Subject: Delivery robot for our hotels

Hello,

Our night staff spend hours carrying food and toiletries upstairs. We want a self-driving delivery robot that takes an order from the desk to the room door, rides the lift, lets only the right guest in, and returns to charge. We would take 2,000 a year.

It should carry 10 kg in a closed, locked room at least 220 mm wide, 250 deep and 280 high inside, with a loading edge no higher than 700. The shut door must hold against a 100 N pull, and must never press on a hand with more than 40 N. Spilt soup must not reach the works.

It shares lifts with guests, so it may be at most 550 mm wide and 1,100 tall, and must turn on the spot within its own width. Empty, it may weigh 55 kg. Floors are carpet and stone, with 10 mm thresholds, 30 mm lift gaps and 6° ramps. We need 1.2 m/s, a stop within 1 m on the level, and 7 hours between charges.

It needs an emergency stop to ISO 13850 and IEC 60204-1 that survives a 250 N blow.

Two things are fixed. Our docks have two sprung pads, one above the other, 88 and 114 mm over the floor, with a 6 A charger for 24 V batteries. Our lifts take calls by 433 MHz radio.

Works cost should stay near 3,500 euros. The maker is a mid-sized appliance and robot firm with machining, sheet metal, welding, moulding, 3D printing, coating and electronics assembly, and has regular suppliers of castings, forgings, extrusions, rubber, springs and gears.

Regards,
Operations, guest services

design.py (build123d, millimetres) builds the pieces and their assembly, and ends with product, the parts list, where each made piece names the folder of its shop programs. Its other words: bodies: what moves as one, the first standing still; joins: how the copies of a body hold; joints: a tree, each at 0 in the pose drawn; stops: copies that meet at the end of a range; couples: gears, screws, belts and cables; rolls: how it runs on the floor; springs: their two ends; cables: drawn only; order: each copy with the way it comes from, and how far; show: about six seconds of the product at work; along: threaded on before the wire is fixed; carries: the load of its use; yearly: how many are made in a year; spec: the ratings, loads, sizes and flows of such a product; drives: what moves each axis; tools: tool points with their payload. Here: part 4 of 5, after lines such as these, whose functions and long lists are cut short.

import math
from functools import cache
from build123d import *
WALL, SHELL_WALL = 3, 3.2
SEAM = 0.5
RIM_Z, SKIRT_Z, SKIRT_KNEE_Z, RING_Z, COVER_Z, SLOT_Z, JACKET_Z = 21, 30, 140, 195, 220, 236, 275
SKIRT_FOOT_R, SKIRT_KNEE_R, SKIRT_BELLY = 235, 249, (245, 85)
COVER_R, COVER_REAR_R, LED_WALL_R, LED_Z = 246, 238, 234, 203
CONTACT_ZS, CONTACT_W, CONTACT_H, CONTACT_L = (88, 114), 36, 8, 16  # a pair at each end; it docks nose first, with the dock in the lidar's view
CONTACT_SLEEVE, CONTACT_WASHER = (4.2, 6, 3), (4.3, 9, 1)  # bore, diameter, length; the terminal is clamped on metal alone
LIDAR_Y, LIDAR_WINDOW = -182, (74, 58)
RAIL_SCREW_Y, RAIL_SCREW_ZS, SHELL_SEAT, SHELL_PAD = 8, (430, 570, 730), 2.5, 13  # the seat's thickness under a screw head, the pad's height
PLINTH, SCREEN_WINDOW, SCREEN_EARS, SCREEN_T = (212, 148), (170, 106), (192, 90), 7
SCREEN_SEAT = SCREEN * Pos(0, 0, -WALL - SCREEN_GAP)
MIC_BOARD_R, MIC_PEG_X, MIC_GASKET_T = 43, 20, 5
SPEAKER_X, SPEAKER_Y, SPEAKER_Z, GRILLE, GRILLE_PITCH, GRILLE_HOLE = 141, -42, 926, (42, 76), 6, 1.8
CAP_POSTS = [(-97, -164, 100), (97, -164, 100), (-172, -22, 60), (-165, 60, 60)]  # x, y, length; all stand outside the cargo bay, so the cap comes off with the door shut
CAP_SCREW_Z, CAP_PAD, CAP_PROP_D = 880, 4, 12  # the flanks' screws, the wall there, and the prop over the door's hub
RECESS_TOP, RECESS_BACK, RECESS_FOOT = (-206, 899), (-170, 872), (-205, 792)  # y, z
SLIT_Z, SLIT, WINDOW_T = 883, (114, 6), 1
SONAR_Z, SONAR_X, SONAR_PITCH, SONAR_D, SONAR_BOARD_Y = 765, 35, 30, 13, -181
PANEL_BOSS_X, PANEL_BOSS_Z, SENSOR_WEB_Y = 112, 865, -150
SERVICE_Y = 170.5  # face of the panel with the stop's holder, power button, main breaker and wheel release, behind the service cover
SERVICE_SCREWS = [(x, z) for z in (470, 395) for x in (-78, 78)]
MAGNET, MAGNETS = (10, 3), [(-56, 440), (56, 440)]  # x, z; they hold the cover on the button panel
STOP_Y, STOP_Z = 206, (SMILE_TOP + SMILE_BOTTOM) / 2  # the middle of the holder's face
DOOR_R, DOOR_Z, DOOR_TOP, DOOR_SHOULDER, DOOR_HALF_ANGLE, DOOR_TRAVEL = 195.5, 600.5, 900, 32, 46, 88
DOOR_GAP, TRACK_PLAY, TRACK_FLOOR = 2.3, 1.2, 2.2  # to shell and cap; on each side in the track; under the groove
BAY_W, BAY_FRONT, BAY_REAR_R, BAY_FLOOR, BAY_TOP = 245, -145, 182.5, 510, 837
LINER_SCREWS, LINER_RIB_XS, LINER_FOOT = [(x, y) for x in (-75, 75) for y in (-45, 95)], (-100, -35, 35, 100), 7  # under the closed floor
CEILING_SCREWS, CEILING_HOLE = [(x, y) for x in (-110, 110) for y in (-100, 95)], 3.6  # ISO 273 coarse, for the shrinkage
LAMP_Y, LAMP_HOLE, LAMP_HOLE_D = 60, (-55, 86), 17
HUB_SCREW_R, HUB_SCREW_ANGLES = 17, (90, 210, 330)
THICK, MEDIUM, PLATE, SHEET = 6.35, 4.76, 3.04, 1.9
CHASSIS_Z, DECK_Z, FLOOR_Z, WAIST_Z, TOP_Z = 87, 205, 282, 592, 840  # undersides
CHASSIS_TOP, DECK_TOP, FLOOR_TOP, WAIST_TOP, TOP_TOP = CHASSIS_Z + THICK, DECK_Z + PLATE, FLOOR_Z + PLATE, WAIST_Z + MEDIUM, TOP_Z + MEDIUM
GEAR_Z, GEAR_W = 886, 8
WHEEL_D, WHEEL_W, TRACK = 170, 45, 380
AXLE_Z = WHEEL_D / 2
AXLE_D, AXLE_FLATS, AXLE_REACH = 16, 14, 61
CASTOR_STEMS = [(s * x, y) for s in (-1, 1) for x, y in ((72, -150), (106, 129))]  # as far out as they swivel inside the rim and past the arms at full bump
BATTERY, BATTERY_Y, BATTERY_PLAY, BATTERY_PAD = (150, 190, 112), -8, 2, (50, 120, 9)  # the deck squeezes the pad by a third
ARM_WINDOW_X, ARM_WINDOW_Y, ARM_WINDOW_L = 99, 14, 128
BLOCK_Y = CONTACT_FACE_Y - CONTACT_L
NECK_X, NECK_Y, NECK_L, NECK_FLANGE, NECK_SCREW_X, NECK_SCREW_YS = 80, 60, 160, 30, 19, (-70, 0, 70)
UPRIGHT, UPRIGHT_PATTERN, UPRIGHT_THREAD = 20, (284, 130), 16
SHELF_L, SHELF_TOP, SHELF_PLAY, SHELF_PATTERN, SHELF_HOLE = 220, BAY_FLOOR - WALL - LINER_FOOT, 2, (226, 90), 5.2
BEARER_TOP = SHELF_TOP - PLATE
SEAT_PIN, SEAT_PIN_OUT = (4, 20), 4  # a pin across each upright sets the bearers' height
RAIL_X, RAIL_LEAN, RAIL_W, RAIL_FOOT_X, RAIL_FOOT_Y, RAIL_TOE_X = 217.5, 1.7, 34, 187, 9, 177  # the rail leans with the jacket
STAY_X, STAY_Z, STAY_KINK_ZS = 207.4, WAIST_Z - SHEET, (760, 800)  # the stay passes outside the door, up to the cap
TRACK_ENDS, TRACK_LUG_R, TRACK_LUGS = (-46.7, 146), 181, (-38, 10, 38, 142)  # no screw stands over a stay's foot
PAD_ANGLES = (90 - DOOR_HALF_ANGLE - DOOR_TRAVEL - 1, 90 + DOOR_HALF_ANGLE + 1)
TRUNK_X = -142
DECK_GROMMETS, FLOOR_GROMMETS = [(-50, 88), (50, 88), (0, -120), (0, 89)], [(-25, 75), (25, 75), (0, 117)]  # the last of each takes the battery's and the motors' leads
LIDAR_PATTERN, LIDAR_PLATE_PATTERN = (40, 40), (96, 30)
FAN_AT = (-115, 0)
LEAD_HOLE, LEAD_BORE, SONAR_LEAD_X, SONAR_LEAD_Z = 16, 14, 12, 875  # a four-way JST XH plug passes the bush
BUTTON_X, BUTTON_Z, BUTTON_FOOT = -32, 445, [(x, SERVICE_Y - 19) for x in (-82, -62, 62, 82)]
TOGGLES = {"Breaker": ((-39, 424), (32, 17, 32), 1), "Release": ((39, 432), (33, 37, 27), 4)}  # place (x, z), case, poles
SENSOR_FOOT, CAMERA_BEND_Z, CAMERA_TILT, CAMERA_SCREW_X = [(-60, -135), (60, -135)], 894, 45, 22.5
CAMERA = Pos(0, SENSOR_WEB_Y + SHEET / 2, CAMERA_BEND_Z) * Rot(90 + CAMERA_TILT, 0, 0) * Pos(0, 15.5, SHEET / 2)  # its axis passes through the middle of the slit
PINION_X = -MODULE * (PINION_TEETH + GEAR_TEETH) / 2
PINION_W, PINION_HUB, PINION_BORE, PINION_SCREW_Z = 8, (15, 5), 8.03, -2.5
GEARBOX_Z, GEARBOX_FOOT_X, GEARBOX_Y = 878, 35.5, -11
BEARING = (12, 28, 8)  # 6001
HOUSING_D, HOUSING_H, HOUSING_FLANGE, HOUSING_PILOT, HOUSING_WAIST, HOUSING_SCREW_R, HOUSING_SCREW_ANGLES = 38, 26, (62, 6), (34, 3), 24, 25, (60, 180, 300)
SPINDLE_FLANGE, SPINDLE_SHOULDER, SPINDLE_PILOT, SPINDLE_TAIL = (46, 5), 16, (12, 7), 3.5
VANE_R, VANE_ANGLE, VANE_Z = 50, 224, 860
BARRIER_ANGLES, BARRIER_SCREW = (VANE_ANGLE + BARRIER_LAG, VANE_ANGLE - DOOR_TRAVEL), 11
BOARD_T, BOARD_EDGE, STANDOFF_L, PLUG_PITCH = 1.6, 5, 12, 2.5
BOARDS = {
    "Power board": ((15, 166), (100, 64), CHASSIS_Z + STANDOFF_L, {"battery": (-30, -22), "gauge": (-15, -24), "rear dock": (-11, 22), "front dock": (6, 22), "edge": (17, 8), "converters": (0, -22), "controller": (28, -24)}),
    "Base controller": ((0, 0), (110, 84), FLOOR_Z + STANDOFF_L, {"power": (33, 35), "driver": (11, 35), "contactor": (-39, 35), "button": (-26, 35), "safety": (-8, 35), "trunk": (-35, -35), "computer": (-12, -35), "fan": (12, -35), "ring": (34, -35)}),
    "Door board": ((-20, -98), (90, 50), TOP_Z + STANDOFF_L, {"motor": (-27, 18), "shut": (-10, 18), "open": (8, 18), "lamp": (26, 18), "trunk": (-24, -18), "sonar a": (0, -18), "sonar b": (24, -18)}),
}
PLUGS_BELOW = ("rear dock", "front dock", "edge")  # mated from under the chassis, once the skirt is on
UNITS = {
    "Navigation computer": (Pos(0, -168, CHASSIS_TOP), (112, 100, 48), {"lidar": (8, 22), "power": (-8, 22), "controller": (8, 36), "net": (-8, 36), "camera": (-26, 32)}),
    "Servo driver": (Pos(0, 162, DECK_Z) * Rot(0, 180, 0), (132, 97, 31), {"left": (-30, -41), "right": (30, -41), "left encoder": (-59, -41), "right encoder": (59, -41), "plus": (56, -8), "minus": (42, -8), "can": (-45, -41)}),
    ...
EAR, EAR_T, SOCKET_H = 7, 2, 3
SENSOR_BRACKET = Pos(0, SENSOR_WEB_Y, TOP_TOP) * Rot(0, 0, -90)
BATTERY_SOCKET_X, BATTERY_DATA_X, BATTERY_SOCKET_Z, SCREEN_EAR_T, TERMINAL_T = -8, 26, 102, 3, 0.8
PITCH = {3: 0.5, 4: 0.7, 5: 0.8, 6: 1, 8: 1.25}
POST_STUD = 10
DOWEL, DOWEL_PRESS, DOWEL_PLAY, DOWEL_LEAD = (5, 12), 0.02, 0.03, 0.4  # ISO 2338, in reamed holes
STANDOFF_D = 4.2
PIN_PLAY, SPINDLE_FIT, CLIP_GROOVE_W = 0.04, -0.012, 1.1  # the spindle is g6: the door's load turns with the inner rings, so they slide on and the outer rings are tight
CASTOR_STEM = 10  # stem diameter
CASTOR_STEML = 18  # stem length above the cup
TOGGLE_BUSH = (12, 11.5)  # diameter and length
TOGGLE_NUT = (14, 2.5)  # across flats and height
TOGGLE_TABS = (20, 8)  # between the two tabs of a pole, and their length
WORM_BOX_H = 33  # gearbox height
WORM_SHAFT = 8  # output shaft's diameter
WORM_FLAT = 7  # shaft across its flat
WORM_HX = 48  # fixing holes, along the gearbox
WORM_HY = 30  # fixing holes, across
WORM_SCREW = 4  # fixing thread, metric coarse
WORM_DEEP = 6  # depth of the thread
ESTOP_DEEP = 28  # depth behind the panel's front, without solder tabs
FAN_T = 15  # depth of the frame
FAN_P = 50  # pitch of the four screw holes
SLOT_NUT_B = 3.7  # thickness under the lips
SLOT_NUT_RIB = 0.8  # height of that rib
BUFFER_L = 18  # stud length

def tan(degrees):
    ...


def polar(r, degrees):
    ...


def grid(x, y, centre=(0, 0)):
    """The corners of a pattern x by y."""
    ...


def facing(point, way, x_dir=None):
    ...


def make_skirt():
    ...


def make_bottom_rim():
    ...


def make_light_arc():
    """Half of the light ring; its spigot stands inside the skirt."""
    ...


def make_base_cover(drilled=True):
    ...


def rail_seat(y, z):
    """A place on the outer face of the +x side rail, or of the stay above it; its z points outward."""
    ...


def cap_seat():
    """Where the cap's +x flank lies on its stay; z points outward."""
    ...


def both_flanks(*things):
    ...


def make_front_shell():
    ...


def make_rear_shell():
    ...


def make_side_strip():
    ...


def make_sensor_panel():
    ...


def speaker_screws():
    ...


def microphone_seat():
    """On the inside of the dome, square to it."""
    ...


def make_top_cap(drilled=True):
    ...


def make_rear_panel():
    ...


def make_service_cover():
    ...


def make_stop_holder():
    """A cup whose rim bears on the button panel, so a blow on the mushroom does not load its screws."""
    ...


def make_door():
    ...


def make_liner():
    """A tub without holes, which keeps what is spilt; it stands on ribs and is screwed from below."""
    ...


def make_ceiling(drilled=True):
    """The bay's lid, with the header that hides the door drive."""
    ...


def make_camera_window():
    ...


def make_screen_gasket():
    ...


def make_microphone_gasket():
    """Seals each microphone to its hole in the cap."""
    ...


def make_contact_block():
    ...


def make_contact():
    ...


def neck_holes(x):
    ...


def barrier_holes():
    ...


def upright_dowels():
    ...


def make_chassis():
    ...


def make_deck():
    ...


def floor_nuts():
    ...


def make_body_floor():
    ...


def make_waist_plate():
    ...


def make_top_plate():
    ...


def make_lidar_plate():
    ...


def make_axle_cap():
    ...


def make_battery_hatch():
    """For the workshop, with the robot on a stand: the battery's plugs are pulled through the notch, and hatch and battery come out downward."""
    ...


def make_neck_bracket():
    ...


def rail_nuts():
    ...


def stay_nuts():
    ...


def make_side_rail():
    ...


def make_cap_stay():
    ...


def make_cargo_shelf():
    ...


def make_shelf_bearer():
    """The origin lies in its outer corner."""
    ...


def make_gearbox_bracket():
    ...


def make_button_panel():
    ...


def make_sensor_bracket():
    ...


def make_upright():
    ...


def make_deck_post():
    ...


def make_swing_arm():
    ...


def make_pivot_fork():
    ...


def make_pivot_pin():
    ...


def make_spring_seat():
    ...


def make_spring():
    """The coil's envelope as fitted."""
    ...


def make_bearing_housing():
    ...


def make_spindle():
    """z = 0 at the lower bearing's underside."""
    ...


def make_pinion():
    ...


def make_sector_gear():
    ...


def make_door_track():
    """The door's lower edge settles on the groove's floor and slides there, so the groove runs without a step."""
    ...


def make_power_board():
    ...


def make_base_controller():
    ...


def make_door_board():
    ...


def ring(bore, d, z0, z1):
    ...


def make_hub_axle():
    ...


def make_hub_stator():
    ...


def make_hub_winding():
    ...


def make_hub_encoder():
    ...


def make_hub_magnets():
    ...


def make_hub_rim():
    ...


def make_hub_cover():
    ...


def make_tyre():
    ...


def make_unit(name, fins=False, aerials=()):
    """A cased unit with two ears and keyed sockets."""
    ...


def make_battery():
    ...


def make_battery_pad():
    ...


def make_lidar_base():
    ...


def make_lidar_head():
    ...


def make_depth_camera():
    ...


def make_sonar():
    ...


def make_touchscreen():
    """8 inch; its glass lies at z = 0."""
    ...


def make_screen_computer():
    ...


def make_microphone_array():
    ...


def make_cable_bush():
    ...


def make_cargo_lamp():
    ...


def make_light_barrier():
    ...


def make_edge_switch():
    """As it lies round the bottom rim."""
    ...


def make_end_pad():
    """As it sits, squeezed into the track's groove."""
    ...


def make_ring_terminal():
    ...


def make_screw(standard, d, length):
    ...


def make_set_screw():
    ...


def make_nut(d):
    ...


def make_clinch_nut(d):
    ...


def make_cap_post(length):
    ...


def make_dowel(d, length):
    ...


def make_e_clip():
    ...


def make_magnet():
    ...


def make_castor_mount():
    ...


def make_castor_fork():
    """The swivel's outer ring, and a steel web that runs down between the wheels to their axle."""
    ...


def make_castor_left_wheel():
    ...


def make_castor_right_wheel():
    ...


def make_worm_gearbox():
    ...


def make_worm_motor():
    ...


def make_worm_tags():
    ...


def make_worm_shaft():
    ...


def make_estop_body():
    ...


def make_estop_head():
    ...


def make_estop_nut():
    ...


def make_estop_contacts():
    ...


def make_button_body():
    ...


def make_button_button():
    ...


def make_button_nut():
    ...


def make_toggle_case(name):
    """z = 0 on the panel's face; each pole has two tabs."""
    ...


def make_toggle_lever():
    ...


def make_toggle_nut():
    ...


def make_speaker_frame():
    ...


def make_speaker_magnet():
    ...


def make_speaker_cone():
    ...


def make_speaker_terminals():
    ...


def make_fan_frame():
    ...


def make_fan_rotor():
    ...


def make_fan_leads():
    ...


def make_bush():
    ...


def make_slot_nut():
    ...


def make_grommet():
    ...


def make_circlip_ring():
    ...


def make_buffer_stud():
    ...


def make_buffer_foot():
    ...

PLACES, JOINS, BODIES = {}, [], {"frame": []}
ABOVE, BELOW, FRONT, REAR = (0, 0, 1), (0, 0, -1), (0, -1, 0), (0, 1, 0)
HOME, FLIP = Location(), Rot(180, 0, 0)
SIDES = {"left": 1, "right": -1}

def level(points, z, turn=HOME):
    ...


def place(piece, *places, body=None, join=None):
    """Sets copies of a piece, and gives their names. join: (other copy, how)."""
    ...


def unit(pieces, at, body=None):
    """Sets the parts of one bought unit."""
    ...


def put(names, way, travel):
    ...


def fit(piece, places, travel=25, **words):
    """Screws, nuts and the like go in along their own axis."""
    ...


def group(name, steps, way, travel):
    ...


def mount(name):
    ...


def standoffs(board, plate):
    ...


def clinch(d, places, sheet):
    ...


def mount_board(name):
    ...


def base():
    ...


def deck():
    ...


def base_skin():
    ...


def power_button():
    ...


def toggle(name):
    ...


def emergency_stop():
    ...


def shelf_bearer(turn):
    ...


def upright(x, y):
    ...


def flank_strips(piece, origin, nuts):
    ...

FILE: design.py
def upper_frame():
    rail_feet = grid(2 * RAIL_FOOT_X, 2 * RAIL_FOOT_Y)
    return [
        *group("floor", [
            {"put": place("Body floor", Pos(0, 0, FLOOR_Z))},
            fit("Grommet", level(FLOOR_GROMMETS, FLOOR_TOP), join=("Body floor-1", "snap")),
            standoffs("Base controller", "Body floor-1"),
            clinch(4, level(floor_nuts(), FLOOR_Z, FLIP), "Body floor-1"),
            fit("Dowel 5x12", level(upright_dowels(), FLOOR_Z), join=("Body floor-1", "press")),
            *[step for x, y in grid(*UPRIGHT_PATTERN) for step in upright(x, y)],
            fit("Screw M5x16", level(grid(*UPRIGHT_PATTERN), FLOOR_Z, FLIP)),
        ], ABOVE, 30),
        fit("Screw M6x12", level(neck_holes(NECK_X - NECK_SCREW_X), FLOOR_TOP)),
        put(unit(["Fan frame", "Fan rotor", "Fan leads"], Pos(*FAN_AT, FLOOR_TOP) * Rot(0, 0, 90)), ABOVE, 30),
        fit("Screw M4x20", level(grid(FAN_P, FAN_P, FAN_AT), FLOOR_TOP + FAN_T)),
        *mount("Converter"), *mount("Router"), *mount("Lift radio"), *mount("Safety relay"), *mount_board("Base controller"),
        *[step for turn in both_flanks(HOME) for step in shelf_bearer(turn)],
        put(place("Cargo shelf", Pos(0, 0, BEARER_TOP)), ABOVE, 380),
        fit("Screw M4x10", level(grid(*SHELF_PATTERN), SHELF_TOP)),
        *flank_strips("Side rail", (RAIL_X, 0, FLOOR_TOP), rail_nuts()),
        fit("Screw M4x8", level(rail_feet, FLOOR_TOP + SHEET)),
        *group("waist", [
            {"put": place("Waist plate", Pos(0, 0, WAIST_Z))},
            put(place("Door track", Pos(0, 0, WAIST_TOP)), ABOVE, 20),
            fit("Screw M3x8", level([polar(TRACK_LUG_R, a) for a in TRACK_LUGS], WAIST_TOP + WALL)),
            fit("End pad", [Rot(0, 0, a) * Pos(DOOR_R - WALL / 2, 0, WAIST_TOP + TRACK_FLOOR) for a in PAD_ANGLES], join=("Door track-1", "press")),
        ], ABOVE, 260),
        *flank_strips("Cap stay", (STAY_X, 0, STAY_Z), stay_nuts()),
        fit("Screw M4x8", level(rail_feet, STAY_Z - SHEET, FLIP)),
        put(place("Liner", HOME), ABOVE, 400),
        fit("Tapping screw", level(LINER_SCREWS, SHELF_TOP - PLATE, FLIP)),
        *group("service panel", [
            {"put": place("Button panel", Pos(0, SERVICE_Y, FLOOR_TOP) * Rot(0, 0, 90))},
            *power_button(), *toggle("Breaker"), *toggle("Release"), *emergency_stop(),
            put(place("Rear panel", HOME), REAR, 70),
            fit("Tapping screw", [facing((x, SERVICE_Y - PLATE, z), FRONT) for x, z in SERVICE_SCREWS], 50),
        ], REAR, 110),
        fit("Screw M4x10", level(BUTTON_FOOT, FLOOR_TOP + PLATE)),
    ]


def door_drive():
    top, gearbox = Pos(0, 0, TOP_TOP), Pos(PINION_X, 0, GEARBOX_Z) * Rot(0, 0, 90)
    pinion = Pos(PINION_X, 0, GEAR_Z + GEAR_W - PINION_W)

    def bearing(z, way):
        at = top * Pos(0, 0, z)
        return put(place("Door bearing outer ring", at, join=("Bearing housing-1", "press")) + place("Door bearing inner ring", at, body="door"), way, 20)

    return [
        *group("top plate", [
            {"put": place("Top plate", Pos(0, 0, TOP_Z))},
            standoffs("Door board", "Top plate-1"),
            fit("Cable bush", level([LAMP_HOLE], TOP_TOP), join=("Top plate-1", "press")),
            put(place("Bearing housing", top), ABOVE, 20),
            fit("Screw M4x10", level([polar(HOUSING_SCREW_R, a) for a in HOUSING_SCREW_ANGLES], TOP_TOP + HOUSING_FLANGE[1]), 40),
            bearing(0, BELOW),
            fit("Bearing spacer", [top * Pos(0, 0, BEARING[2])], body="door"),
            bearing(HOUSING_H - BEARING[2], ABOVE),
            put(place("Spindle", top, body="door"), ABOVE, 40),
            put(place("Spindle circlip", top * Pos(0, 0, -CLIP_GROOVE_W), body="door", join=("Spindle-1", "snap")), BELOW, 20),
            put(place("Light barrier", *[top * Rot(0, 0, a) * Pos(VANE_R, 0) for a in BARRIER_ANGLES]), ABOVE, 40),
            fit("Screw M3x6", level(barrier_holes(), TOP_TOP + EAR_T), 40),
            *group("door motor", [
                {"put": place("Gearbox bracket", top * Pos(PINION_X, GEARBOX_Y))},
                put(unit(["Door gearbox", "Door motor", "Door motor tags"], gearbox) + place("Door motor shaft", gearbox, body="pinion"), BELOW, 50),
                fit("Screw M4x6", level(grid(WORM_HY, WORM_HX, (PINION_X, GEARBOX_Y)), GEARBOX_Z + SHEET)),
                fit("Pinion", [pinion], body="pinion"),
                fit("Set screw", [pinion * facing((0, WORM_FLAT - WORM_SHAFT / 2 + 4, PINION_SCREW_Z), REAR)], body="pinion"),
            ], ABOVE, 40),
            fit("Screw M4x6", level([(PINION_X + s * GEARBOX_FOOT_X, GEARBOX_Y) for s in (-1, 1)], TOP_TOP + SHEET), 50),
            *mount_board("Door board"),
            put(place("Ceiling", HOME), BELOW, 70),
            fit("Screw M3x6", level(CEILING_SCREWS, BAY_TOP + SEAM, FLIP)),
            put(place("Cargo lamp", Pos(0, LAMP_Y, BAY_TOP + SEAM), join=("Ceiling-1", "glue")), BELOW, 20),
        ], ABOVE, 30),
        fit("Screw M5x16", level(grid(*UPRIGHT_PATTERN), TOP_TOP), 70),
        put(place("Sector gear", Pos(0, 0, GEAR_Z), body="door"), ABOVE, 40),
        put(place("Door", HOME, body="door"), ABOVE, 300),
        fit("Screw M4x10", level([polar(HUB_SCREW_R, a) for a in HUB_SCREW_ANGLES], GEAR_Z + 2 * WALL), 40, body="door"),
    ]


def head():
    lip, back = Vector(0, *RECESS_TOP), Vector(0, *RECESS_BACK)
    inward = (lip - back).normalized().cross(Vector(1, 0, 0))
    slit = back + (lip - back) * (SLIT_Z - WALL - back.Z) / (lip.Z - back.Z)
    sonars = [facing((s * SONAR_X, SONAR_BOARD_Y, SONAR_Z), FRONT, (s, 0, 0)) for s in (-1, 1)]
    array = microphone_seat() * Pos(0, 0, -MIC_GASKET_T)
    return [
        *group("sensors", [
            {"put": place("Sensor panel", HOME)},
            fit("Camera window", [facing(slit + inward * WALL, inward, (1, 0, 0))], 40, join=("Sensor panel-1", "glue")),
            put(place("Sonar pair", *sonars), REAR, 150),
            fit("Tapping screw", [at * Pos(0, 0, -BOARD_T) * FLIP for at in sonars], 140),
            *group("camera", [
                {"put": place("Sensor bracket", SENSOR_BRACKET)},
                fit("Cable bush", [facing((s * SONAR_LEAD_X, SENSOR_WEB_Y, SONAR_LEAD_Z), FRONT) for s in (-1, 1)], join=("Sensor bracket-1", "press")),
                fit("Depth camera", [CAMERA]),
                fit("Screw M3x6", [CAMERA * Pos(s * CAMERA_SCREW_X, 0, -SHEET) * FLIP for s in (-1, 1)]),
            ], REAR, 140),
            fit("Tapping screw", [facing((s * PANEL_BOSS_X, SENSOR_WEB_Y + SHEET, PANEL_BOSS_Z), REAR) for s in (-1, 1)], 110),
        ], FRONT, 170),
        fit("Screw M4x6", level(SENSOR_FOOT, TOP_TOP + SHEET), 90),
        *group("cap", [
            {"put": place("Top cap", HOME)},
            fit("Insert M4", [Pos(x, y, TOP_TOP + length) * FLIP for x, y, length in CAP_POSTS], 160, join=("Top cap-1", "press")),
            put(place("Screen gasket", SCREEN_SEAT, join=("Top cap-1", "glue")), -SCREEN_SEAT.z_axis.direction, 170),
            put(unit(["Touchscreen", "Screen computer"], SCREEN_SEAT), -SCREEN_SEAT.z_axis.direction, 170),
            fit("Tapping screw", [SCREEN_SEAT * at for at in level(grid(*SCREEN_EARS), -SCREEN_T - SCREEN_EAR_T, FLIP)], 170),
            *[put(unit(["Speaker frame", "Speaker magnet", "Speaker cone", "Speaker terminals"], Pos(s * SPEAKER_X, SPEAKER_Y, SPEAKER_Z)), BELOW, 140) for s in (-1, 1)],
            *group("microphones", [
                {"put": place("Microphone array", array, join=("Microphone gasket-1", "glue"))},
                fit("Microphone gasket", [array], join=("Top cap-1", "glue")),
            ], BELOW, 140),
            fit("Tapping screw", level(speaker_screws(), SPEAKER_Z, FLIP), 140),
            put([name for x, y, length in CAP_POSTS for name in place(f"Cap post {length}", Pos(x, y, TOP_TOP))], BELOW, 160),
        ], ABOVE, 140),
        fit("Screw M4x12", level([post[:2] for post in CAP_POSTS], TOP_Z, FLIP), 170),
        *[fit("Shell screw M4x8", [at]) for at in both_flanks(cap_seat() * Pos(0, 0, CAP_PAD))],
    ]


def jacket():
    magnets = [facing((x, SERVICE_Y, z), REAR) for x, z in MAGNETS]
    JOINS.extend([f"Magnet-{k}", "Button panel-1", "magnet"] for k, _ in enumerate(MAGNETS, 1))
    return [
        put(place("Front shell", HOME), FRONT, 260),
        put(place("Rear shell", HOME), REAR, 260),
        *[fit("Shell screw M4x8", [turn * rail_seat(t * RAIL_SCREW_Y, z) * Pos(0, 0, SHELL_SEAT) for t in (-1, 1)], 60) for turn in both_flanks(HOME) for z in RAIL_SCREW_ZS],
        *[put(place("Side strip", Rot(0, 0, 90 + 90 * s), join=("Front shell-1", "glue")), (s, 0, 0), 50) for s in (-1, 1)],
        *group("service cover", [{"put": place("Service cover", HOME)}, put(place("Magnet", *magnets, join=("Service cover-1", "glue")), FRONT, 20)], REAR, 90),
    ]


ORDER = base() + deck() + base_skin() + upper_frame() + door_drive() + head() + jacket()


def copies(piece, part):
    return [at * part for at in PLACES[piece]]


# ---------------------------------------------------------------- harness


def socket(name, which, rise, pin=0):
    """The mouth of a unit's or a board's socket, and a point over it; pin counts pitches from the middle of a board's socket."""
    if name in UNITS:
        at = UNITS[name][0] * Pos(*UNITS[name][2][which], UNITS[name][1][2] + SOCKET_H)
    else:
        at = Pos(*BOARDS[name][0], BOARDS[name][2] + BOARD_T) * Pos(*BOARDS[name][3][which]) * Pos(pin * PLUG_PITCH, 0)
        if which in PLUGS_BELOW:
            at *= Pos(0, 0, -BOARD_T) * FLIP
    return [tuple(at.position), tuple((at * Pos(0, 0, rise)).position)]


def cable(d, colour, start, way, end, first="frame"):
    """A cable along straight runs with rounded corners; start and end each lead away from their terminal."""
    corners = [Vector(p) for p in [*start, *way, *end[::-1]]]
    runs = [b - a for a, b in zip(corners, corners[1:])]
    wanted = [0, *(3.4 * d * tan(a.get_angle(b) / 2) for a, b in zip(runs, runs[1:])), 0]
    through = []
    for k, run in enumerate(runs):
        share, along = min(1, run.length / (wanted[k] + wanted[k + 1] + 1e-9)), run.normalized()
        ends = [corners[k] + along * wanted[k] * share, corners[k + 1] - along * wanted[k + 1] * share]
        if (ends[1] - ends[0]).length < 1:
            ends = ends[1:] if k else ends[:1]
        through += [["frame", [round(v, 2) for v in p], [round(v, 3) for v in along]] for p in ends]
    through[0][0] = first
    return {"d": d, "finish": colour + " plastic", "through": through}

def harness():
    (gx, gy), (lx, ly), pair = FLOOR_GROMMETS[1], LAMP_HOLE, ((-1, "black"), (1, "red"))

    def pack(x, reach):
        return [(BATTERY_SOCKET_X + x, BATTERY_Y + BATTERY[1] / 2 + y, BATTERY_SOCKET_Z) for y in (4, reach)]

    def neck(s, dx, dy, *heights):
        return [(s * gx + dx, gy + dy, z) for z in heights]

    def screen(x, y, dx, dy):
        return [tuple((SCREEN_SEAT * Pos(x + k * dx, y + k * dy, -SCREEN_T - 9)).position) for k in (0, 1)]

    def trunk(y, foot, top):
        return [(TRUNK_X, y, foot), (TRUNK_X, y, top)]

    def terminal(z, s, end=1):
        return [(s * x, end * (BLOCK_Y - WALL - 2.6), z) for x in (16, 25.5)]

    def axle(s, y):
        return [(s * x, y, AXLE_Z) for x in (TRACK / 2 - AXLE_REACH, ARM_WINDOW_X + 6)]

    def riser(x, y, foot, top):
        return [(x, y, foot), (x, y, 226), (x, y + 22, 264), (x, y + 22, top)]

    def tab(name, s, rise=0):
        (x, z), case, _ = TOGGLES[name]
        return [(x + s * TOGGLE_TABS[0] / 2, SERVICE_Y - PLATE - case[2] - TOGGLE_TABS[1] - y, z + rise) for y in (0, 28 + rise / 2)]

    def barrier(k):
        return [tuple((Rot(0, 0, BARRIER_ANGLES[k]) * Pos(VANE_R, y, TOP_TOP + 7)).position) for y in (3.5, 12)]

    def speaker(s, t):
        return [(s * (SPEAKER_X - 3 * t), SPEAKER_Y - y, SPEAKER_Z - 8.7) for y in (17.7, 32)]

    return [
        # battery, breaker, contactor and drives
        cable(5, "red", pack(-8, 22), [(-16, 109, 124), *riser(0, 102.5, 158, 290), (-18, 100, 360)], tab("Breaker", 1)),
        cable(5, "red", tab("Breaker", -1), [(-38, 100, 356), *riser(0, 96, 128, 290)[::-1], (-50, 96, 128), (-66, 130, 140)], socket("Contactor", "in", 20)),
        cable(5, "red", socket("Contactor", "out", 15), [], socket("Servo driver", "plus", 15)),
        cable(5, "black", pack(0, 34), [(-42, 130, 120)], socket("Servo driver", "minus", 48)),
        cable(3.6, "red", socket("Contactor", "in", 14), [], socket("Power board", "battery", 40, 1)),
        cable(3.6, "black", pack(8, 26), [(-2, 114, 120), (-17, 128, 122)], socket("Power board", "battery", 30, -1)),
        cable(3, "violet", pack(BATTERY_DATA_X - BATTERY_SOCKET_X, 24), [(26, 118, 122)], socket("Power board", "gauge", 22)),
        *[cable(3, "grey", axle(s, -2.8), [(s * (ARM_WINDOW_X + 6), 50, 142), (s * 95, 121, 158)], socket("Servo driver", f"{side} encoder", 13), f"{side} arm") for side, s in SIDES.items()],
        *[cable(5.5, "black", axle(s, 1.6), [(s * (ARM_WINDOW_X + 6), 56, 134), (s * 98, 90.5, 150), *riser(s * 12.5, 90.5, 150, 292), (40 + 4 * s, 100, 360)], tab("Release", 1, s * 9), f"{side} arm") for side, s in SIDES.items()],
        *[cable(5.5, "black", tab("Release", -1, s * 9), [(20 + 4 * s, 104, 366), *riser(s * 6.5, 94, 151, 292)[::-1]], socket("Servo driver", side, 20)) for side, s in SIDES.items()],
        # the skirt's leads end under the chassis, where their plugs are pulled before it comes off; those of the front contacts lie on its ribs
        cable(3, "black", terminal(CONTACT_ZS[0], 1), [(22, 214, 62)], socket("Power board", "rear dock", 40, 1)),
        cable(3, "red", terminal(CONTACT_ZS[1], -1), [(-20, 212, 62)], socket("Power board", "rear dock", 40, -1)),
        *[cable(3, colour, terminal(z, s, -1), [(s * 25.5, -222, 78), (s * 26, -206, 72), (s * 50, -204, 76), *[(*polar(238.5, 90 - s * a), CHASSIS_Z - 6) for a in range(160, 19, -10)], (s * 60, 204, 74), (s * 44, 178, 54)],
                socket("Power board", "front dock", 45, -s)) for z, (s, colour) in zip(CONTACT_ZS, pair)],
        cable(2.5, "black", [(0, y, SKIRT_Z - 2) for y in (SKIRT_FOOT_R, 222)], [(6, 208, 44), (32, 166, 48)], socket("Power board", "edge", 30)),
        # base controller
        cable(4, "grey", socket("Power board", "controller", 26), [(52, 98, 128), (52, 98, 232), *neck(1, 8, 5, 262, 328)], socket("Base controller", "power", 32)),
        cable(3, "violet", socket("Servo driver", "can", 12), [(44, 95, 159), (44, 95, 228), *neck(1, 0, 10, 260, 322)], socket("Base controller", "driver", 26)),
        cable(3, "yellow", socket("Contactor", "coil", 32), [(-47, 110, 158), (-54, 96, 182), (-54, 96, 232), *neck(-1, -10, -3, 262, 320)], socket("Base controller", "contactor", 24)),
        cable(3, "grey", socket("Navigation computer", "controller", 78), neck(1, 4, -10, 222, 335), socket("Base controller", "computer", 39)),
        *[cable(1.4, colour, socket("Base controller", "ring", 48, k - 1.5), [*neck(1, 2 * k - 11, 0, 344, 218), (*polar(229.8, a), 218), (*polar(229.8, a), 190), (*polar(240, a), 190)],
                [(*polar(r, a), LED_Z + z) for r, z in ((LED_WALL_R + 1.8, 4), (241, -1))]) for k, (colour, a) in enumerate((("red", 86.6), ("green", 86), ("blue", 85.4), ("black", 84.8)))],
        cable(2.5, "black", [(FAN_AT[0] + 42, FAN_AT[1], FLOOR_TOP + 1.3), (FAN_AT[0] + 53, FAN_AT[1], FLOOR_TOP + 3)], [(FAN_AT[0] + 53, FAN_AT[1], 318)], socket("Base controller", "fan", 22)),
        cable(4, "yellow", socket("Safety relay", "button", 76), [(-70, 84, STOP_Z)], [(0, y, STOP_Z) for y in (STOP_Y - ESTOP_DEEP, SERVICE_Y - 86)]),
        cable(4, "yellow", socket("Base controller", "safety", 88), [], socket("Safety relay", "controller", 20)),
        cable(3, "grey", [(BUTTON_X, SERVICE_Y - y, BUTTON_Z) for y in (33, 100)], [], socket("Base controller", "button", 110)),
        cable(4, "violet", socket("Base controller", "trunk", 60), [*trunk(-22, 440, 874), (-112, -100, 887)], socket("Door board", "trunk", 29)),
        # converter, computers and radios
        cable(5, "red", socket("Power board", "converters", 30), [(-26, 97, 131), (-44, 97, 188), (-44, 97, 232), *neck(-1, 4, 9, 262, 346), (-31, 28, 346), (-26, -28, 346)], socket("Converter", "in", 26)),
        cable(4, "red", socket("Converter", "computer", 18), [*neck(-1, -2, -10, 338, 226), (-10, -120, 226), (-10, -120, 196), (-17, -134, 178)], socket("Navigation computer", "power", 18)),
        cable(5, "black", socket("Navigation computer", "lidar", 20), [(0, -132, 190), (0, -132, 224)], [(0, LIDAR_Y + 25, 224)]),
        cable(4, "blue", socket("Navigation computer", "net", 76), neck(-1, 9, -5, 220, 352), socket("Router", "net", 36)),
        cable(3, "red", socket("Converter", "router", 16), [], socket("Router", "power", 20)),
        cable(3, "grey", socket("Router", "radio", 16), [], socket("Lift radio", "data", 22)),
        # head
        cable(4, "red", socket("Converter", "head", 40), trunk(4, 410, 905), screen(-55, 28, -35, 0)),
        cable(4, "blue", socket("Router", "screen", 70), trunk(18, 430, 895), screen(-40, 36, 0, 30)),
        cable(4, "black", socket("Navigation computer", "camera", 18), [(-20, -112, 176), (0, -112, 192), (0, -112, 215), *neck(-1, -8, 7, 215, 395), *trunk(-10, 455, 895), (-126, -116, 895), (-104, -146, 898)], [tuple((CAMERA * Pos(x, 0, 6)).position) for x in (-45, -62)]),
        *[cable(1.6, colour, speaker(s, t), [], screen(s * 55, 2 * t - 10, s * 25, 0)) for s in (-1, 1) for t, colour in pair],
        cable(2.5, "black", screen(14, 36, 0, 16), [], [tuple((microphone_seat() * Pos(14, y, -MIC_GASKET_T - BOARD_T - 1.25)).position) for y in (-36, -56)]),
        # door board
        cable(3, "red", [(PINION_X + 10, y, GEARBOX_Z - WORM_BOX_H / 2) for y in (-100, -112)], [(-62, -108, 880)], socket("Door board", "motor", 22, 0.5)),
        cable(3, "black", [(PINION_X - 10, y, GEARBOX_Z - WORM_BOX_H / 2) for y in (-100, -112)], [(-84, -112, 880)], socket("Door board", "motor", 21, -0.5)),
        cable(2.5, "grey", barrier(0), [(-28, -58, 870)], socket("Door board", "shut", 17)),
        cable(2.5, "grey", barrier(1), [(-38, 10, 854), (-36, -14, 856), (-14, -40, 862), (-12, -58, 870)], socket("Door board", "open", 17)),
        *[cable(1.6, colour, [(lx + 5 * t, LAMP_Y + 7, BAY_TOP - 3), (lx + t, ly, BAY_TOP - 7)], [(lx + t, ly, 856 - t), (45, 60, 850 - t), (50, -40, 850 - t), (24, -66, 870 - t)], socket("Door board", "lamp", 17 - t, t / 2)) for t, colour in pair],
        *[cable(2.5, "grey", [(s * (SONAR_X - 15), SONAR_BOARD_Y + y, SONAR_Z) for y in (BOARD_T, 19)], [(s * SONAR_LEAD_X, y, z) for y, z in ((-162, 850), (-159, SONAR_LEAD_Z), (-136, SONAR_LEAD_Z))], socket("Door board", which, 23)) for s, which in ((-1, "sonar a"), (1, "sonar b"))],
    ]


if __name__ == "__main__":
    assembly = Compound(children=[
        *copies("Skirt", make_skirt()),  # Skirt
        *copies("Base cover", make_base_cover()),  # Base cover
        *copies("Front shell", make_front_shell()),  # Front shell
        *copies("Rear shell", make_rear_shell()),  # Rear shell
        *copies("Sensor panel", make_sensor_panel()),  # Sensor panel
        *copies("Top cap", make_top_cap()),  # Top cap
        *copies("Rear panel", make_rear_panel()),  # Rear panel
        *copies("Liner", make_liner()),  # Liner
        *copies("Ceiling", make_ceiling()),  # Ceiling
        *copies("Bottom rim", make_bottom_rim()),  # Bottom rim
        *copies("Light arc", make_light_arc()),  # Light arc
        *copies("Side strip", make_side_strip()),  # Side strip
        *copies("Service cover", make_service_cover()),  # Service cover
        *copies("Stop holder", make_stop_holder()),  # Stop holder
        *copies("Door", make_door()),  # Door
        *copies("Camera window", make_camera_window()),  # Camera window
        *copies("Screen gasket", make_screen_gasket()),  # Screen gasket
        *copies("Microphone gasket", make_microphone_gasket()),  # Microphone gasket
        *copies("Contact block", make_contact_block()),  # Contact block
        *copies("Contact", make_contact()),  # Contact
        *copies("Chassis", make_chassis()),  # Chassis
        *copies("Deck", make_deck()),  # Deck
        *copies("Lidar plate", make_lidar_plate()),  # Lidar plate
        *copies("Neck bracket", make_neck_bracket()),  # Neck bracket
        *copies("Body floor", make_body_floor()),  # Body floor
        *copies("Axle cap", make_axle_cap()),  # Axle cap
        *copies("Battery hatch", make_battery_hatch()),  # Battery hatch
        *copies("Side rail", make_side_rail()),  # Side rail
        *copies("Cap stay", make_cap_stay()),  # Cap stay
        *copies("Gearbox bracket", make_gearbox_bracket()),  # Gearbox bracket
        *copies("Button panel", make_button_panel()),  # Button panel
        *copies("Sensor bracket", make_sensor_bracket()),  # Sensor bracket
        *copies("Waist plate", make_waist_plate()),  # Waist plate
        *copies("Top plate", make_top_plate()),  # Top plate
        *copies("Cargo shelf", make_cargo_shelf()),  # Cargo shelf
        *copies("Shelf bearer", make_shelf_bearer()),  # Shelf bearer
        *copies("Upright", make_upright()),  # Upright
        *copies("Pivot fork", make_pivot_fork()),  # Pivot fork
        *copies("Deck post", make_deck_post()),  # Deck post
        *copies("Swing arm", make_swing_arm()),  # Swing arm
        *copies("Bearing housing", make_bearing_housing()),  # Bearing housing
        *copies("Pivot pin", make_pivot_pin()),  # Pivot pin
        *copies("Spindle", make_spindle()),  # Spindle
        *copies("Spring seat", make_spring_seat()),  # Spring seat
        *copies("Spring", make_spring()),  # Spring
        *copies("Pinion", make_pinion()),  # Pinion
        *copies("Sector gear", make_sector_gear()),  # Sector gear
        *copies("Door track", make_door_track()),  # Door track
        *copies("Power board", make_power_board()),  # Power board
        *copies("Base controller", make_base_controller()),  # Base controller
        *copies("Door board", make_door_board()),  # Door board
        *copies("Hub axle", make_hub_axle()),  # Hub axle
        *copies("Hub stator", make_hub_stator()),  # Hub stator
        *copies("Hub winding", make_hub_winding()),  # Hub winding
        *copies("Hub encoder", make_hub_encoder()),  # Hub encoder
        *copies("Hub magnets", make_hub_magnets()),  # Hub magnets
        *copies("Hub rim", make_hub_rim()),  # Hub rim
        *copies("Hub cover", make_hub_cover()),  # Hub cover
        *copies("Hub seal", ring(17.1, 28, -27, -22.5)),  # Hub seal
        *copies("Tyre", make_tyre()),  # Tyre
        *copies("Hub bearing inner ring", ring(17, 22.8, 0, 10)),  # Hub bearing inner ring
        *copies("Hub bearing outer ring", ring(22.9, 35, 0, 10)),  # Hub bearing outer ring
        *copies("Castor stem", make_castor_mount()),  # Castor stem
        *copies("Castor fork", make_castor_fork()),  # Castor fork
        *copies("Castor left wheel", make_castor_left_wheel()),  # Castor left wheel
        *copies("Castor right wheel", make_castor_right_wheel()),  # Castor right wheel
        *copies("Door gearbox", make_worm_gearbox()),  # Door gearbox
        *copies("Door motor", make_worm_motor()),  # Door motor
        *copies("Door motor tags", make_worm_tags()),  # Door motor tags
        *copies("Door motor shaft", make_worm_shaft()),  # Door motor shaft
        *copies("Stop button body", make_estop_body()),  # Stop button body
        *copies("Stop button head", make_estop_head()),  # Stop button head
        *copies("Stop button nut", make_estop_nut()),  # Stop button nut
        *copies("Stop button contacts", make_estop_contacts()),  # Stop button contacts
        *copies("Button body", make_button_body()),  # Button body
        *copies("Button", make_button_button()),  # Button
        *copies("Button nut", make_button_nut()),  # Button nut
        *copies("Breaker case", make_toggle_case("Breaker")),  # Breaker case
        *copies("Breaker lever", make_toggle_lever()),  # Breaker lever
        *copies("Breaker nut", make_toggle_nut()),  # Breaker nut
        *copies("Release case", make_toggle_case("Release")),  # Release case
        *copies("Release lever", make_toggle_lever()),  # Release lever
        *copies("Release nut", make_toggle_nut()),  # Release nut
        *copies("Speaker frame", make_speaker_frame()),  # Speaker frame
        *copies("Speaker magnet", make_speaker_magnet()),  # Speaker magnet
        *copies("Speaker cone", make_speaker_cone()),  # Speaker cone
        *copies("Speaker terminals", make_speaker_terminals()),  # Speaker terminals
        *copies("Fan frame", make_fan_frame()),  # Fan frame
        *copies("Fan rotor", make_fan_rotor()),  # Fan rotor
        *copies("Fan leads", make_fan_leads()),  # Fan leads
        *copies("Bump stop stud", make_buffer_stud()),  # Bump stop stud
        *copies("Bump stop", make_buffer_foot()),  # Bump stop
        *copies("Pivot bush", make_bush()),  # Pivot bush
        *copies("Slot nut", make_slot_nut()),  # Slot nut
        *copies("Grommet", make_grommet()),  # Grommet
        *copies("Cable bush", make_cable_bush()),  # Cable bush
        *copies("Spindle circlip", make_circlip_ring()),  # Spindle circlip
        *copies("Battery", make_battery()),  # Battery
        *copies("Battery pad", make_battery_pad()),  # Battery pad
        *copies("Navigation computer", make_unit("Navigation computer", fins=-1)),  # Navigation computer
        *copies("Servo driver", make_unit("Servo driver", fins=1)),  # Servo driver
        *copies("Contactor", make_unit("Contactor")),  # Contactor
        *copies("Safety relay", make_unit("Safety relay")),  # Safety relay
        *copies("Converter", make_unit("Converter", fins=-1)),  # Converter
        *copies("Router", make_unit("Router", aerials=[(-38, -30), (38, -30)])),  # Router
        *copies("Lift radio", make_unit("Lift radio", aerials=[(20, 0)])),  # Lift radio
        *copies("Lidar base", make_lidar_base()),  # Lidar base
        *copies("Lidar head", make_lidar_head()),  # Lidar head
        *copies("Depth camera", make_depth_camera()),  # Depth camera
        *copies("Sonar pair", make_sonar()),  # Sonar pair
        *copies("Touchscreen", make_touchscreen()),  # Touchscreen
        *copies("Screen computer", make_screen_computer()),  # Screen computer
        *copies("Microphone array", make_microphone_array()),  # Microphone array
        *copies("LED strip", ring(2 * LED_WALL_R - 0.4, 2 * LED_WALL_R + 3.6, 0, 10)),  # LED strip
        *copies("Cargo lamp", make_cargo_lamp()),  # Cargo lamp
        *copies("Light barrier", make_light_barrier()),  # Light barrier
        *copies("Edge switch", make_edge_switch()),  # Edge switch
        *copies("End pad", make_end_pad()),  # End pad
        *copies("Ring terminal", make_ring_terminal()),  # Ring terminal
        *copies("Contact sleeve", ring(*CONTACT_SLEEVE[:2], 0, CONTACT_SLEEVE[2])),  # Contact sleeve
        *copies("Spring washer", ring(*CONTACT_WASHER[:2], 0, CONTACT_WASHER[2])),  # Spring washer
        *copies("Door bearing inner ring", ring(BEARING[0], 17.1, 0, BEARING[2])),  # Door bearing inner ring
        *copies("Door bearing outer ring", ring(17.2, BEARING[1], 0, BEARING[2])),  # Door bearing outer ring
        *copies("Bearing spacer", ring(BEARING[0] + 0.1, SPINDLE_SHOULDER, 0, HOUSING_H - 2 * BEARING[2])),  # Bearing spacer
        *copies("Screw M3x6", make_screw("ISO7380", 3, 6)),  # Screw M3x6
        *copies("Screw M3x8", make_screw("ISO7380", 3, 8)),  # Screw M3x8
        *copies("Screw M4x6", make_screw("ISO7380", 4, 6)),  # Screw M4x6
        *copies("Screw M4x8", make_screw("ISO7380", 4, 8)),  # Screw M4x8
        *copies("Screw M4x10", make_screw("ISO7380", 4, 10)),  # Screw M4x10
        *copies("Screw M4x12", make_screw("ISO7380", 4, 12)),  # Screw M4x12
        *copies("Screw M4x20", make_screw("ISO7380", 4, 20)),  # Screw M4x20
        *copies("Screw M5x8", make_screw("ISO7380", 5, 8)),  # Screw M5x8
        *copies("Screw M5x12", make_screw("ISO7380", 5, 12)),  # Screw M5x12
        *copies("Screw M5x16", make_screw("ISO7380", 5, 16)),  # Screw M5x16
        *copies("Screw M6x12", make_screw("ISO7380", 6, 12)),  # Screw M6x12
        *copies("Screw M6x16", make_screw("ISO7380", 6, 16)),  # Screw M6x16
        *copies("Screw M6x20", make_screw("ISO7380", 6, 20)),  # Screw M6x20
        *copies("Screw M8x30", make_screw("ISO4762", 8, 30)),  # Screw M8x30
        *copies("Set screw", make_set_screw()),  # Set screw
        *copies("Shell screw M4x8", make_screw("ISO7380", 4, 8)),  # Shell screw M4x8
        *copies("Tapping screw", make_screw("TAPPING", 2.9, 9.5)),  # Tapping screw
        *copies("Black tapping screw", make_screw("TAPPING", 2.9, 9.5)),  # Black tapping screw
        *copies("Castor nut", make_nut(10)),  # Castor nut
        *copies("Stop nut", make_nut(6)),  # Stop nut
        *copies("Clinch nut M4", make_clinch_nut(4)),  # Clinch nut M4
        *copies("Clinch nut M5", make_clinch_nut(5)),  # Clinch nut M5
        *copies("Clinch nut M6", make_clinch_nut(6)),  # Clinch nut M6
        *copies("Standoff", ring(3, STANDOFF_D, 0, STANDOFF_L)),  # Standoff
        *copies("Insert M4", ring(4, 5, -8, 0)),  # Insert M4
        *copies("Dowel 5x12", make_dowel(*DOWEL)),  # Dowel 5x12
        *copies("Dowel 4x20", make_dowel(*SEAT_PIN)),  # Dowel 4x20
        *copies("Pivot clip", make_e_clip()),  # Pivot clip
        *copies("Magnet", make_magnet()),  # Magnet
        *copies("Cap post 60", make_cap_post(60)),  # Cap post 60
        *copies("Cap post 100", make_cap_post(100)),  # Cap post 100
    ])


def made(folder, material, finish, **more):
    return {"folder": folder, "material": material, "finish": finish, **more}


def bought(name, material, finish, grams, **more):
    return {"bought": name, "material": material, "finish": finish, "grams": grams, **more}


def thread(male, d, pitch, z0, z1, places=((0, 0),)):
    return [{"male": male, "d": d, "pitch": pitch, "from": [x, y, z0], "to": [x, y, z1]} for x, y in places]


STEEL, SHEET_ALU, BAR_ALU, PROFILE_ALU, BAR_STEEL = "mild steel S235", "aluminium 5052-H32", "aluminium 6061-T6", "aluminium 6063-T6", "free-cutting steel 11SMnPb30"
WHITE, BLACK = "#f2f2ee plastic", "#0c0c10 plastic"
HUB = "hub servo motor 6.5 inch, brushless, 24 V 150 W, 5 N m, with 1024-line encoder and tyre"
CASTOR = "open twin-wheel castor 75 for driven vehicles, double ball race, soft polyurethane treads on ball bearings, trail 20, M10 x 18, 100 kg at 6 km/h"
WORM = "worm gear motor 24 V 60 rpm, 1 N m, 58 x 40, shaft 8 mm"
ESTOP = "emergency stop button 16 mm, 30 mm head, twist release, 2 NC"
BUTTON = "panel push button 16 mm, momentary, flush, 3 A, lit 24 V"
BREAKER = "toggle circuit breaker, hydraulic-magnetic, one pole, 30 A 32 V DC, 12 mm bush"
RELEASE = "toggle switch, on-off, four poles, 20 A 30 V DC, 12 mm bush"
SPEAKER = "full-range loudspeaker 40 x 40 x 18, 4 ohm, 3 W"
FAN = "axial fan 60 x 60 x 15, 12 V, 28 m3/h"
BUFFER = "rubber foot with stud 25 x 10, M6 x 18, 28 kg"
LIDAR = "scanning laser rangefinder 270 degrees, 10 m, 12 V 4 W, 50 x 50 x 70"
DISPLAY = "8 inch touchscreen with Android computer and amplifier, 12 V 10 W"
CASTOR_SPOTS = list(enumerate(CASTOR_STEMS, 1))

product = {
    "name": "Hotel delivery robot",
    "yearly": 2000,
    "pieces": {
        "Skirt": made("skirt", "ABS", WHITE),
        "Base cover": made("base_cover", "ABS", WHITE),
        "Front shell": made("front_shell", "ABS", WHITE),
        "Rear shell": made("rear_shell", "ABS", WHITE),
        "Sensor panel": made("sensor_panel", "ABS", WHITE),
        "Top cap": made("top_cap", "ABS", WHITE),
        "Rear panel": made("rear_panel", "ABS", WHITE),
        "Liner": made("liner", "ABS", WHITE),
        "Ceiling": made("ceiling", "ABS", WHITE),
        "Bottom rim": made("bottom_rim", "rubber EPDM", "black rubber"),
        "Light arc": made("light_arc", "PC", "#46c8ff plastic"),
        "Side strip": made("side_strip", "PC", BLACK),
        "Service cover": made("service_cover", "ABS", BLACK),
        "Stop holder": made("stop_holder", "ABS", "#f7c600 plastic"),
        "Door": made("door", "PC-ABS", BLACK),
        "Camera window": made("camera_window", "acrylic", BLACK),
        "Screen gasket": made("screen_gasket", "foam", "black rubber"),
        "Microphone gasket": made("microphone_gasket", "foam", "black rubber"),
        "Contact block": made("contact_block", "ABS V0", BLACK),
        "Contact": made("contact", "brass C360", "nickel"),
        "Chassis": made("chassis", STEEL, "black paint"),
        "Deck": made("deck", STEEL, "black paint"),
        "Lidar plate": made("lidar_plate", STEEL, "black paint"),
        "Neck bracket": made("neck_bracket", STEEL, "black paint"),
        "Body floor": made("body_floor", STEEL, "white paint"),
        "Axle cap": made("axle_cap", STEEL, "zinc steel"),
        "Battery hatch": made("battery_hatch", STEEL, "zinc steel"),
        "Side rail": made("side_rail", STEEL, "zinc steel"),
        "Cap stay": made("cap_stay", STEEL, "zinc steel"),
        "Gearbox bracket": made("gearbox_bracket", STEEL, "zinc steel"),
        "Button panel": made("button_panel", STEEL, "zinc steel"),
        "Sensor bracket": made("sensor_bracket", STEEL, "zinc steel"),
        "Waist plate": made("waist_plate", SHEET_ALU, "aluminium"),
        "Top plate": made("top_plate", SHEET_ALU, "aluminium"),
        "Cargo shelf": made("cargo_shelf", SHEET_ALU, "aluminium"),
        "Shelf bearer": made("shelf_bearer", SHEET_ALU, "aluminium"),
        "Upright": made("upright", PROFILE_ALU, "aluminium"),
        "Pivot fork": made("pivot_fork", PROFILE_ALU, "aluminium"),
        "Deck post": made("deck_post", BAR_ALU, "aluminium"),
        "Swing arm": made("swing_arm", BAR_ALU, "aluminium"),
        "Bearing housing": made("bearing_housing", BAR_ALU, "aluminium"),
        "Pivot pin": made("pivot_pin", BAR_STEEL, "blackened steel"),
        "Spindle": made("spindle", BAR_STEEL, "blackened steel"),
        "Spring seat": made("spring_seat", "PA6-GF30", BLACK),
        "Spring": made("spring", "spring steel", "blackened steel"),
        "Pinion": made("pinion", BAR_STEEL, "blackened steel"),
        "Sector gear": made("sector_gear", "PA6-GF30", BLACK),
        "Door track": made("door_track", "acetal (POM)", BLACK),
        "Power board": made("power_board", "FR4", "green plastic"),
        "Base controller": made("base_controller", "FR4", "green plastic"),
        "Door board": made("door_board", "FR4", "green plastic"),
        "Hub axle": bought(HUB, "steel", "steel", 110),
        "Hub stator": bought(HUB, "electrical steel", "dark grey paint", 760),
        "Hub winding": bought(HUB, "copper", "copper", 400),
        "Hub encoder": bought(HUB, "FR4", "green plastic", 15),
        "Hub magnets": bought(HUB, "neodymium on steel", "nickel", 290),
        "Hub rim": bought(HUB, "aluminium", "dark grey paint", 380),
        "Hub cover": bought(HUB, "aluminium", "dark grey paint", 170),
        "Hub seal": bought(HUB, "rubber NBR", "black rubber", 4),
        "Tyre": bought(HUB, "rubber", "black rubber", 480),
        "Hub bearing inner ring": bought(HUB, "steel", "steel", 14),
        "Hub bearing outer ring": bought(HUB, "steel", "steel", 26),
        "Castor stem": bought(CASTOR, "zinc steel", "zinc steel", 60, threads=thread(True, CASTOR_STEM, 1.5, 0, CASTOR_STEML)),
        "Castor fork": bought(CASTOR, "zinc steel", "zinc steel", 165),
        "Castor left wheel": bought(CASTOR, "polyurethane on pa6", "dark grey plastic", 110),
        "Castor right wheel": bought(CASTOR, "polyurethane on pa6", "dark grey plastic", 110),
        "Door gearbox": bought(WORM, "zinc alloy", "zinc alloy", 230, threads=thread(False, WORM_SCREW, PITCH[WORM_SCREW], 0, -WORM_DEEP, grid(WORM_HX, WORM_HY, (GEARBOX_Y, 0)))),
        "Door motor": bought(WORM, "nickel steel", "nickel", 160),
        "Door motor tags": bought(WORM, "brass", "brass", 0.22),
        "Door motor shaft": bought(WORM, "steel", "steel", 18.7),
        "Stop button body": bought(ESTOP, "pa6", "black plastic", 5, threads=thread(True, 16, 1, -9.5, -0.5)),
        "Stop button head": bought(ESTOP, "pa6", "red plastic", 6),
        "Stop button nut": bought(ESTOP, "pa6", "grey plastic", 1.5, threads=thread(False, 16, 1, -5.9, -2)),
        "Stop button contacts": bought(ESTOP, "pa6", "grey plastic", 5),
        "Button body": bought(BUTTON, "stainless steel 304", "stainless steel", 13.7, threads=thread(True, 16, 1, 0, -15)),
        "Button": bought(BUTTON, "stainless steel 304", "stainless steel", 2.3),
        "Button nut": bought(BUTTON, "nickel brass", "nickel", 2.4, threads=thread(False, 16, 1, -2, -5)),
        "Breaker case": bought(BREAKER, "pbt", "black plastic", 35, threads=thread(True, TOGGLE_BUSH[0], 0.75, -PLATE, TOGGLE_BUSH[1] - PLATE)),
        "Breaker lever": bought(BREAKER, "nickel brass", "nickel", 3.5),
        "Breaker nut": bought(BREAKER, "nickel brass", "nickel", 1.2, threads=thread(False, TOGGLE_BUSH[0], 0.75, 0, TOGGLE_NUT[1])),
        "Release case": bought(RELEASE, "pbt", "black plastic", 55, threads=thread(True, TOGGLE_BUSH[0], 0.75, -PLATE, TOGGLE_BUSH[1] - PLATE)),
        "Release lever": bought(RELEASE, "nickel brass", "nickel", 3.5),
        "Release nut": bought(RELEASE, "nickel brass", "nickel", 1.2, threads=thread(False, TOGGLE_BUSH[0], 0.75, 0, TOGGLE_NUT[1])),
        "Speaker frame": bought(SPEAKER, "zinc steel", "zinc steel", 27),
        "Speaker magnet": bought(SPEAKER, "hard ferrite", "black ferrite", 16),
        "Speaker cone": bought(SPEAKER, "paper", "black paper", 0.8, flexible=True),
        "Speaker terminals": bought(SPEAKER, "tinned brass on fibre board", "tin", 0.38),
        "Fan frame": bought(FAN, "pbt, glass-filled", "black plastic", 24.4),
        "Fan rotor": bought(FAN, "pbt, glass-filled, on a steel ring magnet", "dark grey plastic", 16.8),
        "Fan leads": bought(FAN, "copper wire in pvc", "red and black plastic", 0.17),
        "Bump stop stud": bought(BUFFER, "zinc steel", "zinc steel", 9.86, threads=thread(True, 6, 1, 0, BUFFER_L)),
        "Bump stop": bought(BUFFER, "rubber", "black rubber", 4),
        "Pivot bush": bought("flanged plain bush 10 x 12 x 10, flange 18, plastic", "filled pa6 with solid lubricant", "dark grey plastic", 0.71),
        "Slot nut": bought("T-slot nut for profile, slot 5, M5, drop-in with ball, steel", "mild steel", "zinc steel", 2.2, threads=thread(False, 5, 0.8, SLOT_NUT_RIB, -SLOT_NUT_B)),
        "Grommet": bought("cable grommet 40 x 34 for a 3 mm panel", "rubber", "black rubber", 6, flexible=True),
        "Cable bush": bought("push-in cable bush for a 16 mm hole, bore 14", "pa6", "black plastic", 0.5),
        "Spindle circlip": bought("shaft circlip DIN 471 12 x 1, groove 11.5 x 1.1", "spring steel", "blackened spring steel", 0.5),
        "Battery": bought("LiFePO4 battery pack 24 V 20 Ah with protection board (BMS, cuts a short circuit), thermistor and CAN gauge", "pvc", "#1f4fa0 plastic", 6000),
        "Battery pad": bought("self-adhesive foam pad 50 x 120 x 9", "foam", "black rubber", 3),
        "Navigation computer": bought("fanless industrial computer with RS-232 port and inertial sensor, 12 V 20 W", "aluminium", "dark grey paint", 950),
        "Servo driver": bought("two-channel hub servo driver, 24 V, 2 x 15 A, CAN and quick-stop input, shorts the windings when its supply is cut", "aluminium", "black paint", 450),
        "Contactor": bought("DC contactor 50 A, coil 24 V", "pa6", "black plastic", 110),
        "Safety relay": bought("two-channel safety relay 24 V 2 W, with instant contacts and contacts delayed by 1.5 s", "pa6", "yellow plastic", 200),
        "Converter": bought("DC-DC converter 24 V to 12 V 10 A, potted", "aluminium", "aluminium", 300),
        "Router": bought("4G and Wi-Fi router with two aerials, 12 V 5 W", "steel", "dark grey paint", 330),
        "Lift radio": bought("433 MHz lift radio with aerial, 12 V 1 W", "aluminium", "black paint", 95),
        "Lidar base": bought(LIDAR, "aluminium", "#101a50 paint", 90, threads=thread(False, 3, 0.5, 0, 6, grid(*LIDAR_PATTERN)[::3])),
        "Lidar head": bought(LIDAR, "pc", "#0a1260 plastic", 40),
        "Depth camera": bought("stereo depth camera 90 x 25 x 25, USB 5 V 2 W", "aluminium", "black paint", 72, threads=thread(False, 3, 0.5, 0, 6, [(-CAMERA_SCREW_X, 0), (CAMERA_SCREW_X, 0)])),
        "Sonar pair": bought("ultrasonic ranging module 40 kHz, 5 V", "aluminium and FR4", "black plastic", 9),
        "Touchscreen": bought(DISPLAY, "glass", "#5ab4f0 plastic", 260),
        "Screen computer": bought(DISPLAY, "steel and FR4", "zinc steel", 130),
        "Microphone array": bought("seven-microphone array module, USB 5 V", "FR4", "black plastic", 18),
        "LED strip": bought("self-adhesive RGB LED strip 24 V 10 W, 1.47 m", "silicone", "#46c8ff plastic", 40),
        "Cargo lamp": bought("self-adhesive LED light bar 24 V 2 W", "pc", "white plastic", 18),
        "Light barrier": bought("slotted photoelectric sensor, 5 mm gap, 5 V", "pbt", "black plastic", 3),
        "Edge switch": bought("self-adhesive ribbon switch 6 x 2, 1.48 m, 5 N, with 8k2 end resistor", "pvc", "black rubber", 28),
        "End pad": bought("rubber block 6 x 6 x 6", "rubber", "black rubber", 0.26),
        "Ring terminal": bought("crimp ring terminal M4, 1.5 mm2", "tinned copper", "tin", 1),
        "Contact sleeve": bought("tinned brass spacer sleeve 4.2 x 6 x 3", "brass", "tin", 0.37),
        "Spring washer": bought("conical spring washer DIN 6796 4, drawn pressed flat", "spring steel", "zinc steel", 0.38),
        "Door bearing inner ring": {"bought": "BEARING 6001"},
        "Door bearing outer ring": {"bought": "BEARING 6001"},
        "Bearing spacer": bought("steel spacer sleeve 12.1 x 16 x 10", "steel", "steel", 6.8),
        "Screw M3x6": {"bought": "ISO7380 M3x6"},
        "Screw M3x8": {"bought": "ISO7380 M3x8"},
        "Screw M4x6": {"bought": "ISO7380 M4x6"},
        "Screw M4x8": {"bought": "ISO7380 M4x8"},
        "Screw M4x10": {"bought": "ISO7380 M4x10"},
        "Screw M4x12": {"bought": "ISO7380 M4x12"},
        "Screw M4x20": {"bought": "ISO7380 M4x20"},
        "Screw M5x8": {"bought": "ISO7380 M5x8"},
        "Screw M5x12": {"bought": "ISO7380 M5x12"},
        "Screw M5x16": {"bought": "ISO7380 M5x16"},
        "Screw M6x12": {"bought": "ISO7380 M6x12"},
        "Screw M6x16": {"bought": "ISO7380 M6x16"},
        "Screw M6x20": {"bought": "ISO7380 M6x20"},
        "Screw M8x30": {"bought": "ISO4762 M8x30"},  # with thread-locker; 6 N m only, since they clamp a hollow axle
        "Set screw": {"bought": "ISO4026 M3x4"},
        "Shell screw M4x8": {"bought": "ISO7380 M4x8"},  # with a nylon patch; 0.3 N m
        "Tapping screw": {"bought": "TAPPING 2.9x9.5"},
        "Black tapping screw": {"bought": "TAPPING 2.9x9.5", "finish": "blackened steel"},
        "Castor nut": {"bought": "ISO4032 M10"},
        "Stop nut": {"bought": "ISO4032 M6"},
        "Clinch nut M4": {"bought": "CLINCH M4"},
        "Clinch nut M5": {"bought": "CLINCH M5"},
        "Clinch nut M6": {"bought": "CLINCH M6"},
        "Standoff": {"bought": "STANDOFF M3x12"},
        "Insert M4": {"bought": "INSERT M4x8"},
        "Dowel 5x12": {"bought": "ISO2338 5x12"},
        "Dowel 4x20": {"bought": "ISO2338 4x20"},
        "Pivot clip": {"bought": "DIN6799 8"},
        "Magnet": {"bought": "MAGNET 10x3"},
        "Cap post 60": bought("steel hexagon spacer M4 x 60, male and female", "steel", "zinc steel", 20, threads=thread(False, 4, 0.7, 0, 10) + thread(True, 4, 0.7, 60, 60 + POST_STUD)),

        "Cap post 100": bought("steel hexagon spacer M4 x 100, male and female", "steel", "zinc steel", 33, threads=thread(False, 4, 0.7, 0, 10) + thread(True, 4, 0.7, 100, 100 + POST_STUD)),
    },
    "bodies": BODIES,
    # "glue" under side strips, gaskets, LED strip, edge switch, cargo lamp and battery pad is adhesive tape
    # "press" on the cap's inserts is heat-setting, and on the cable bushes the grip of their sprung fingers
    # Screws and nuts that join metal go in with thread-locker, for which no join stands; those on plastics and on the charging contacts go in dry
    "joins": JOINS,
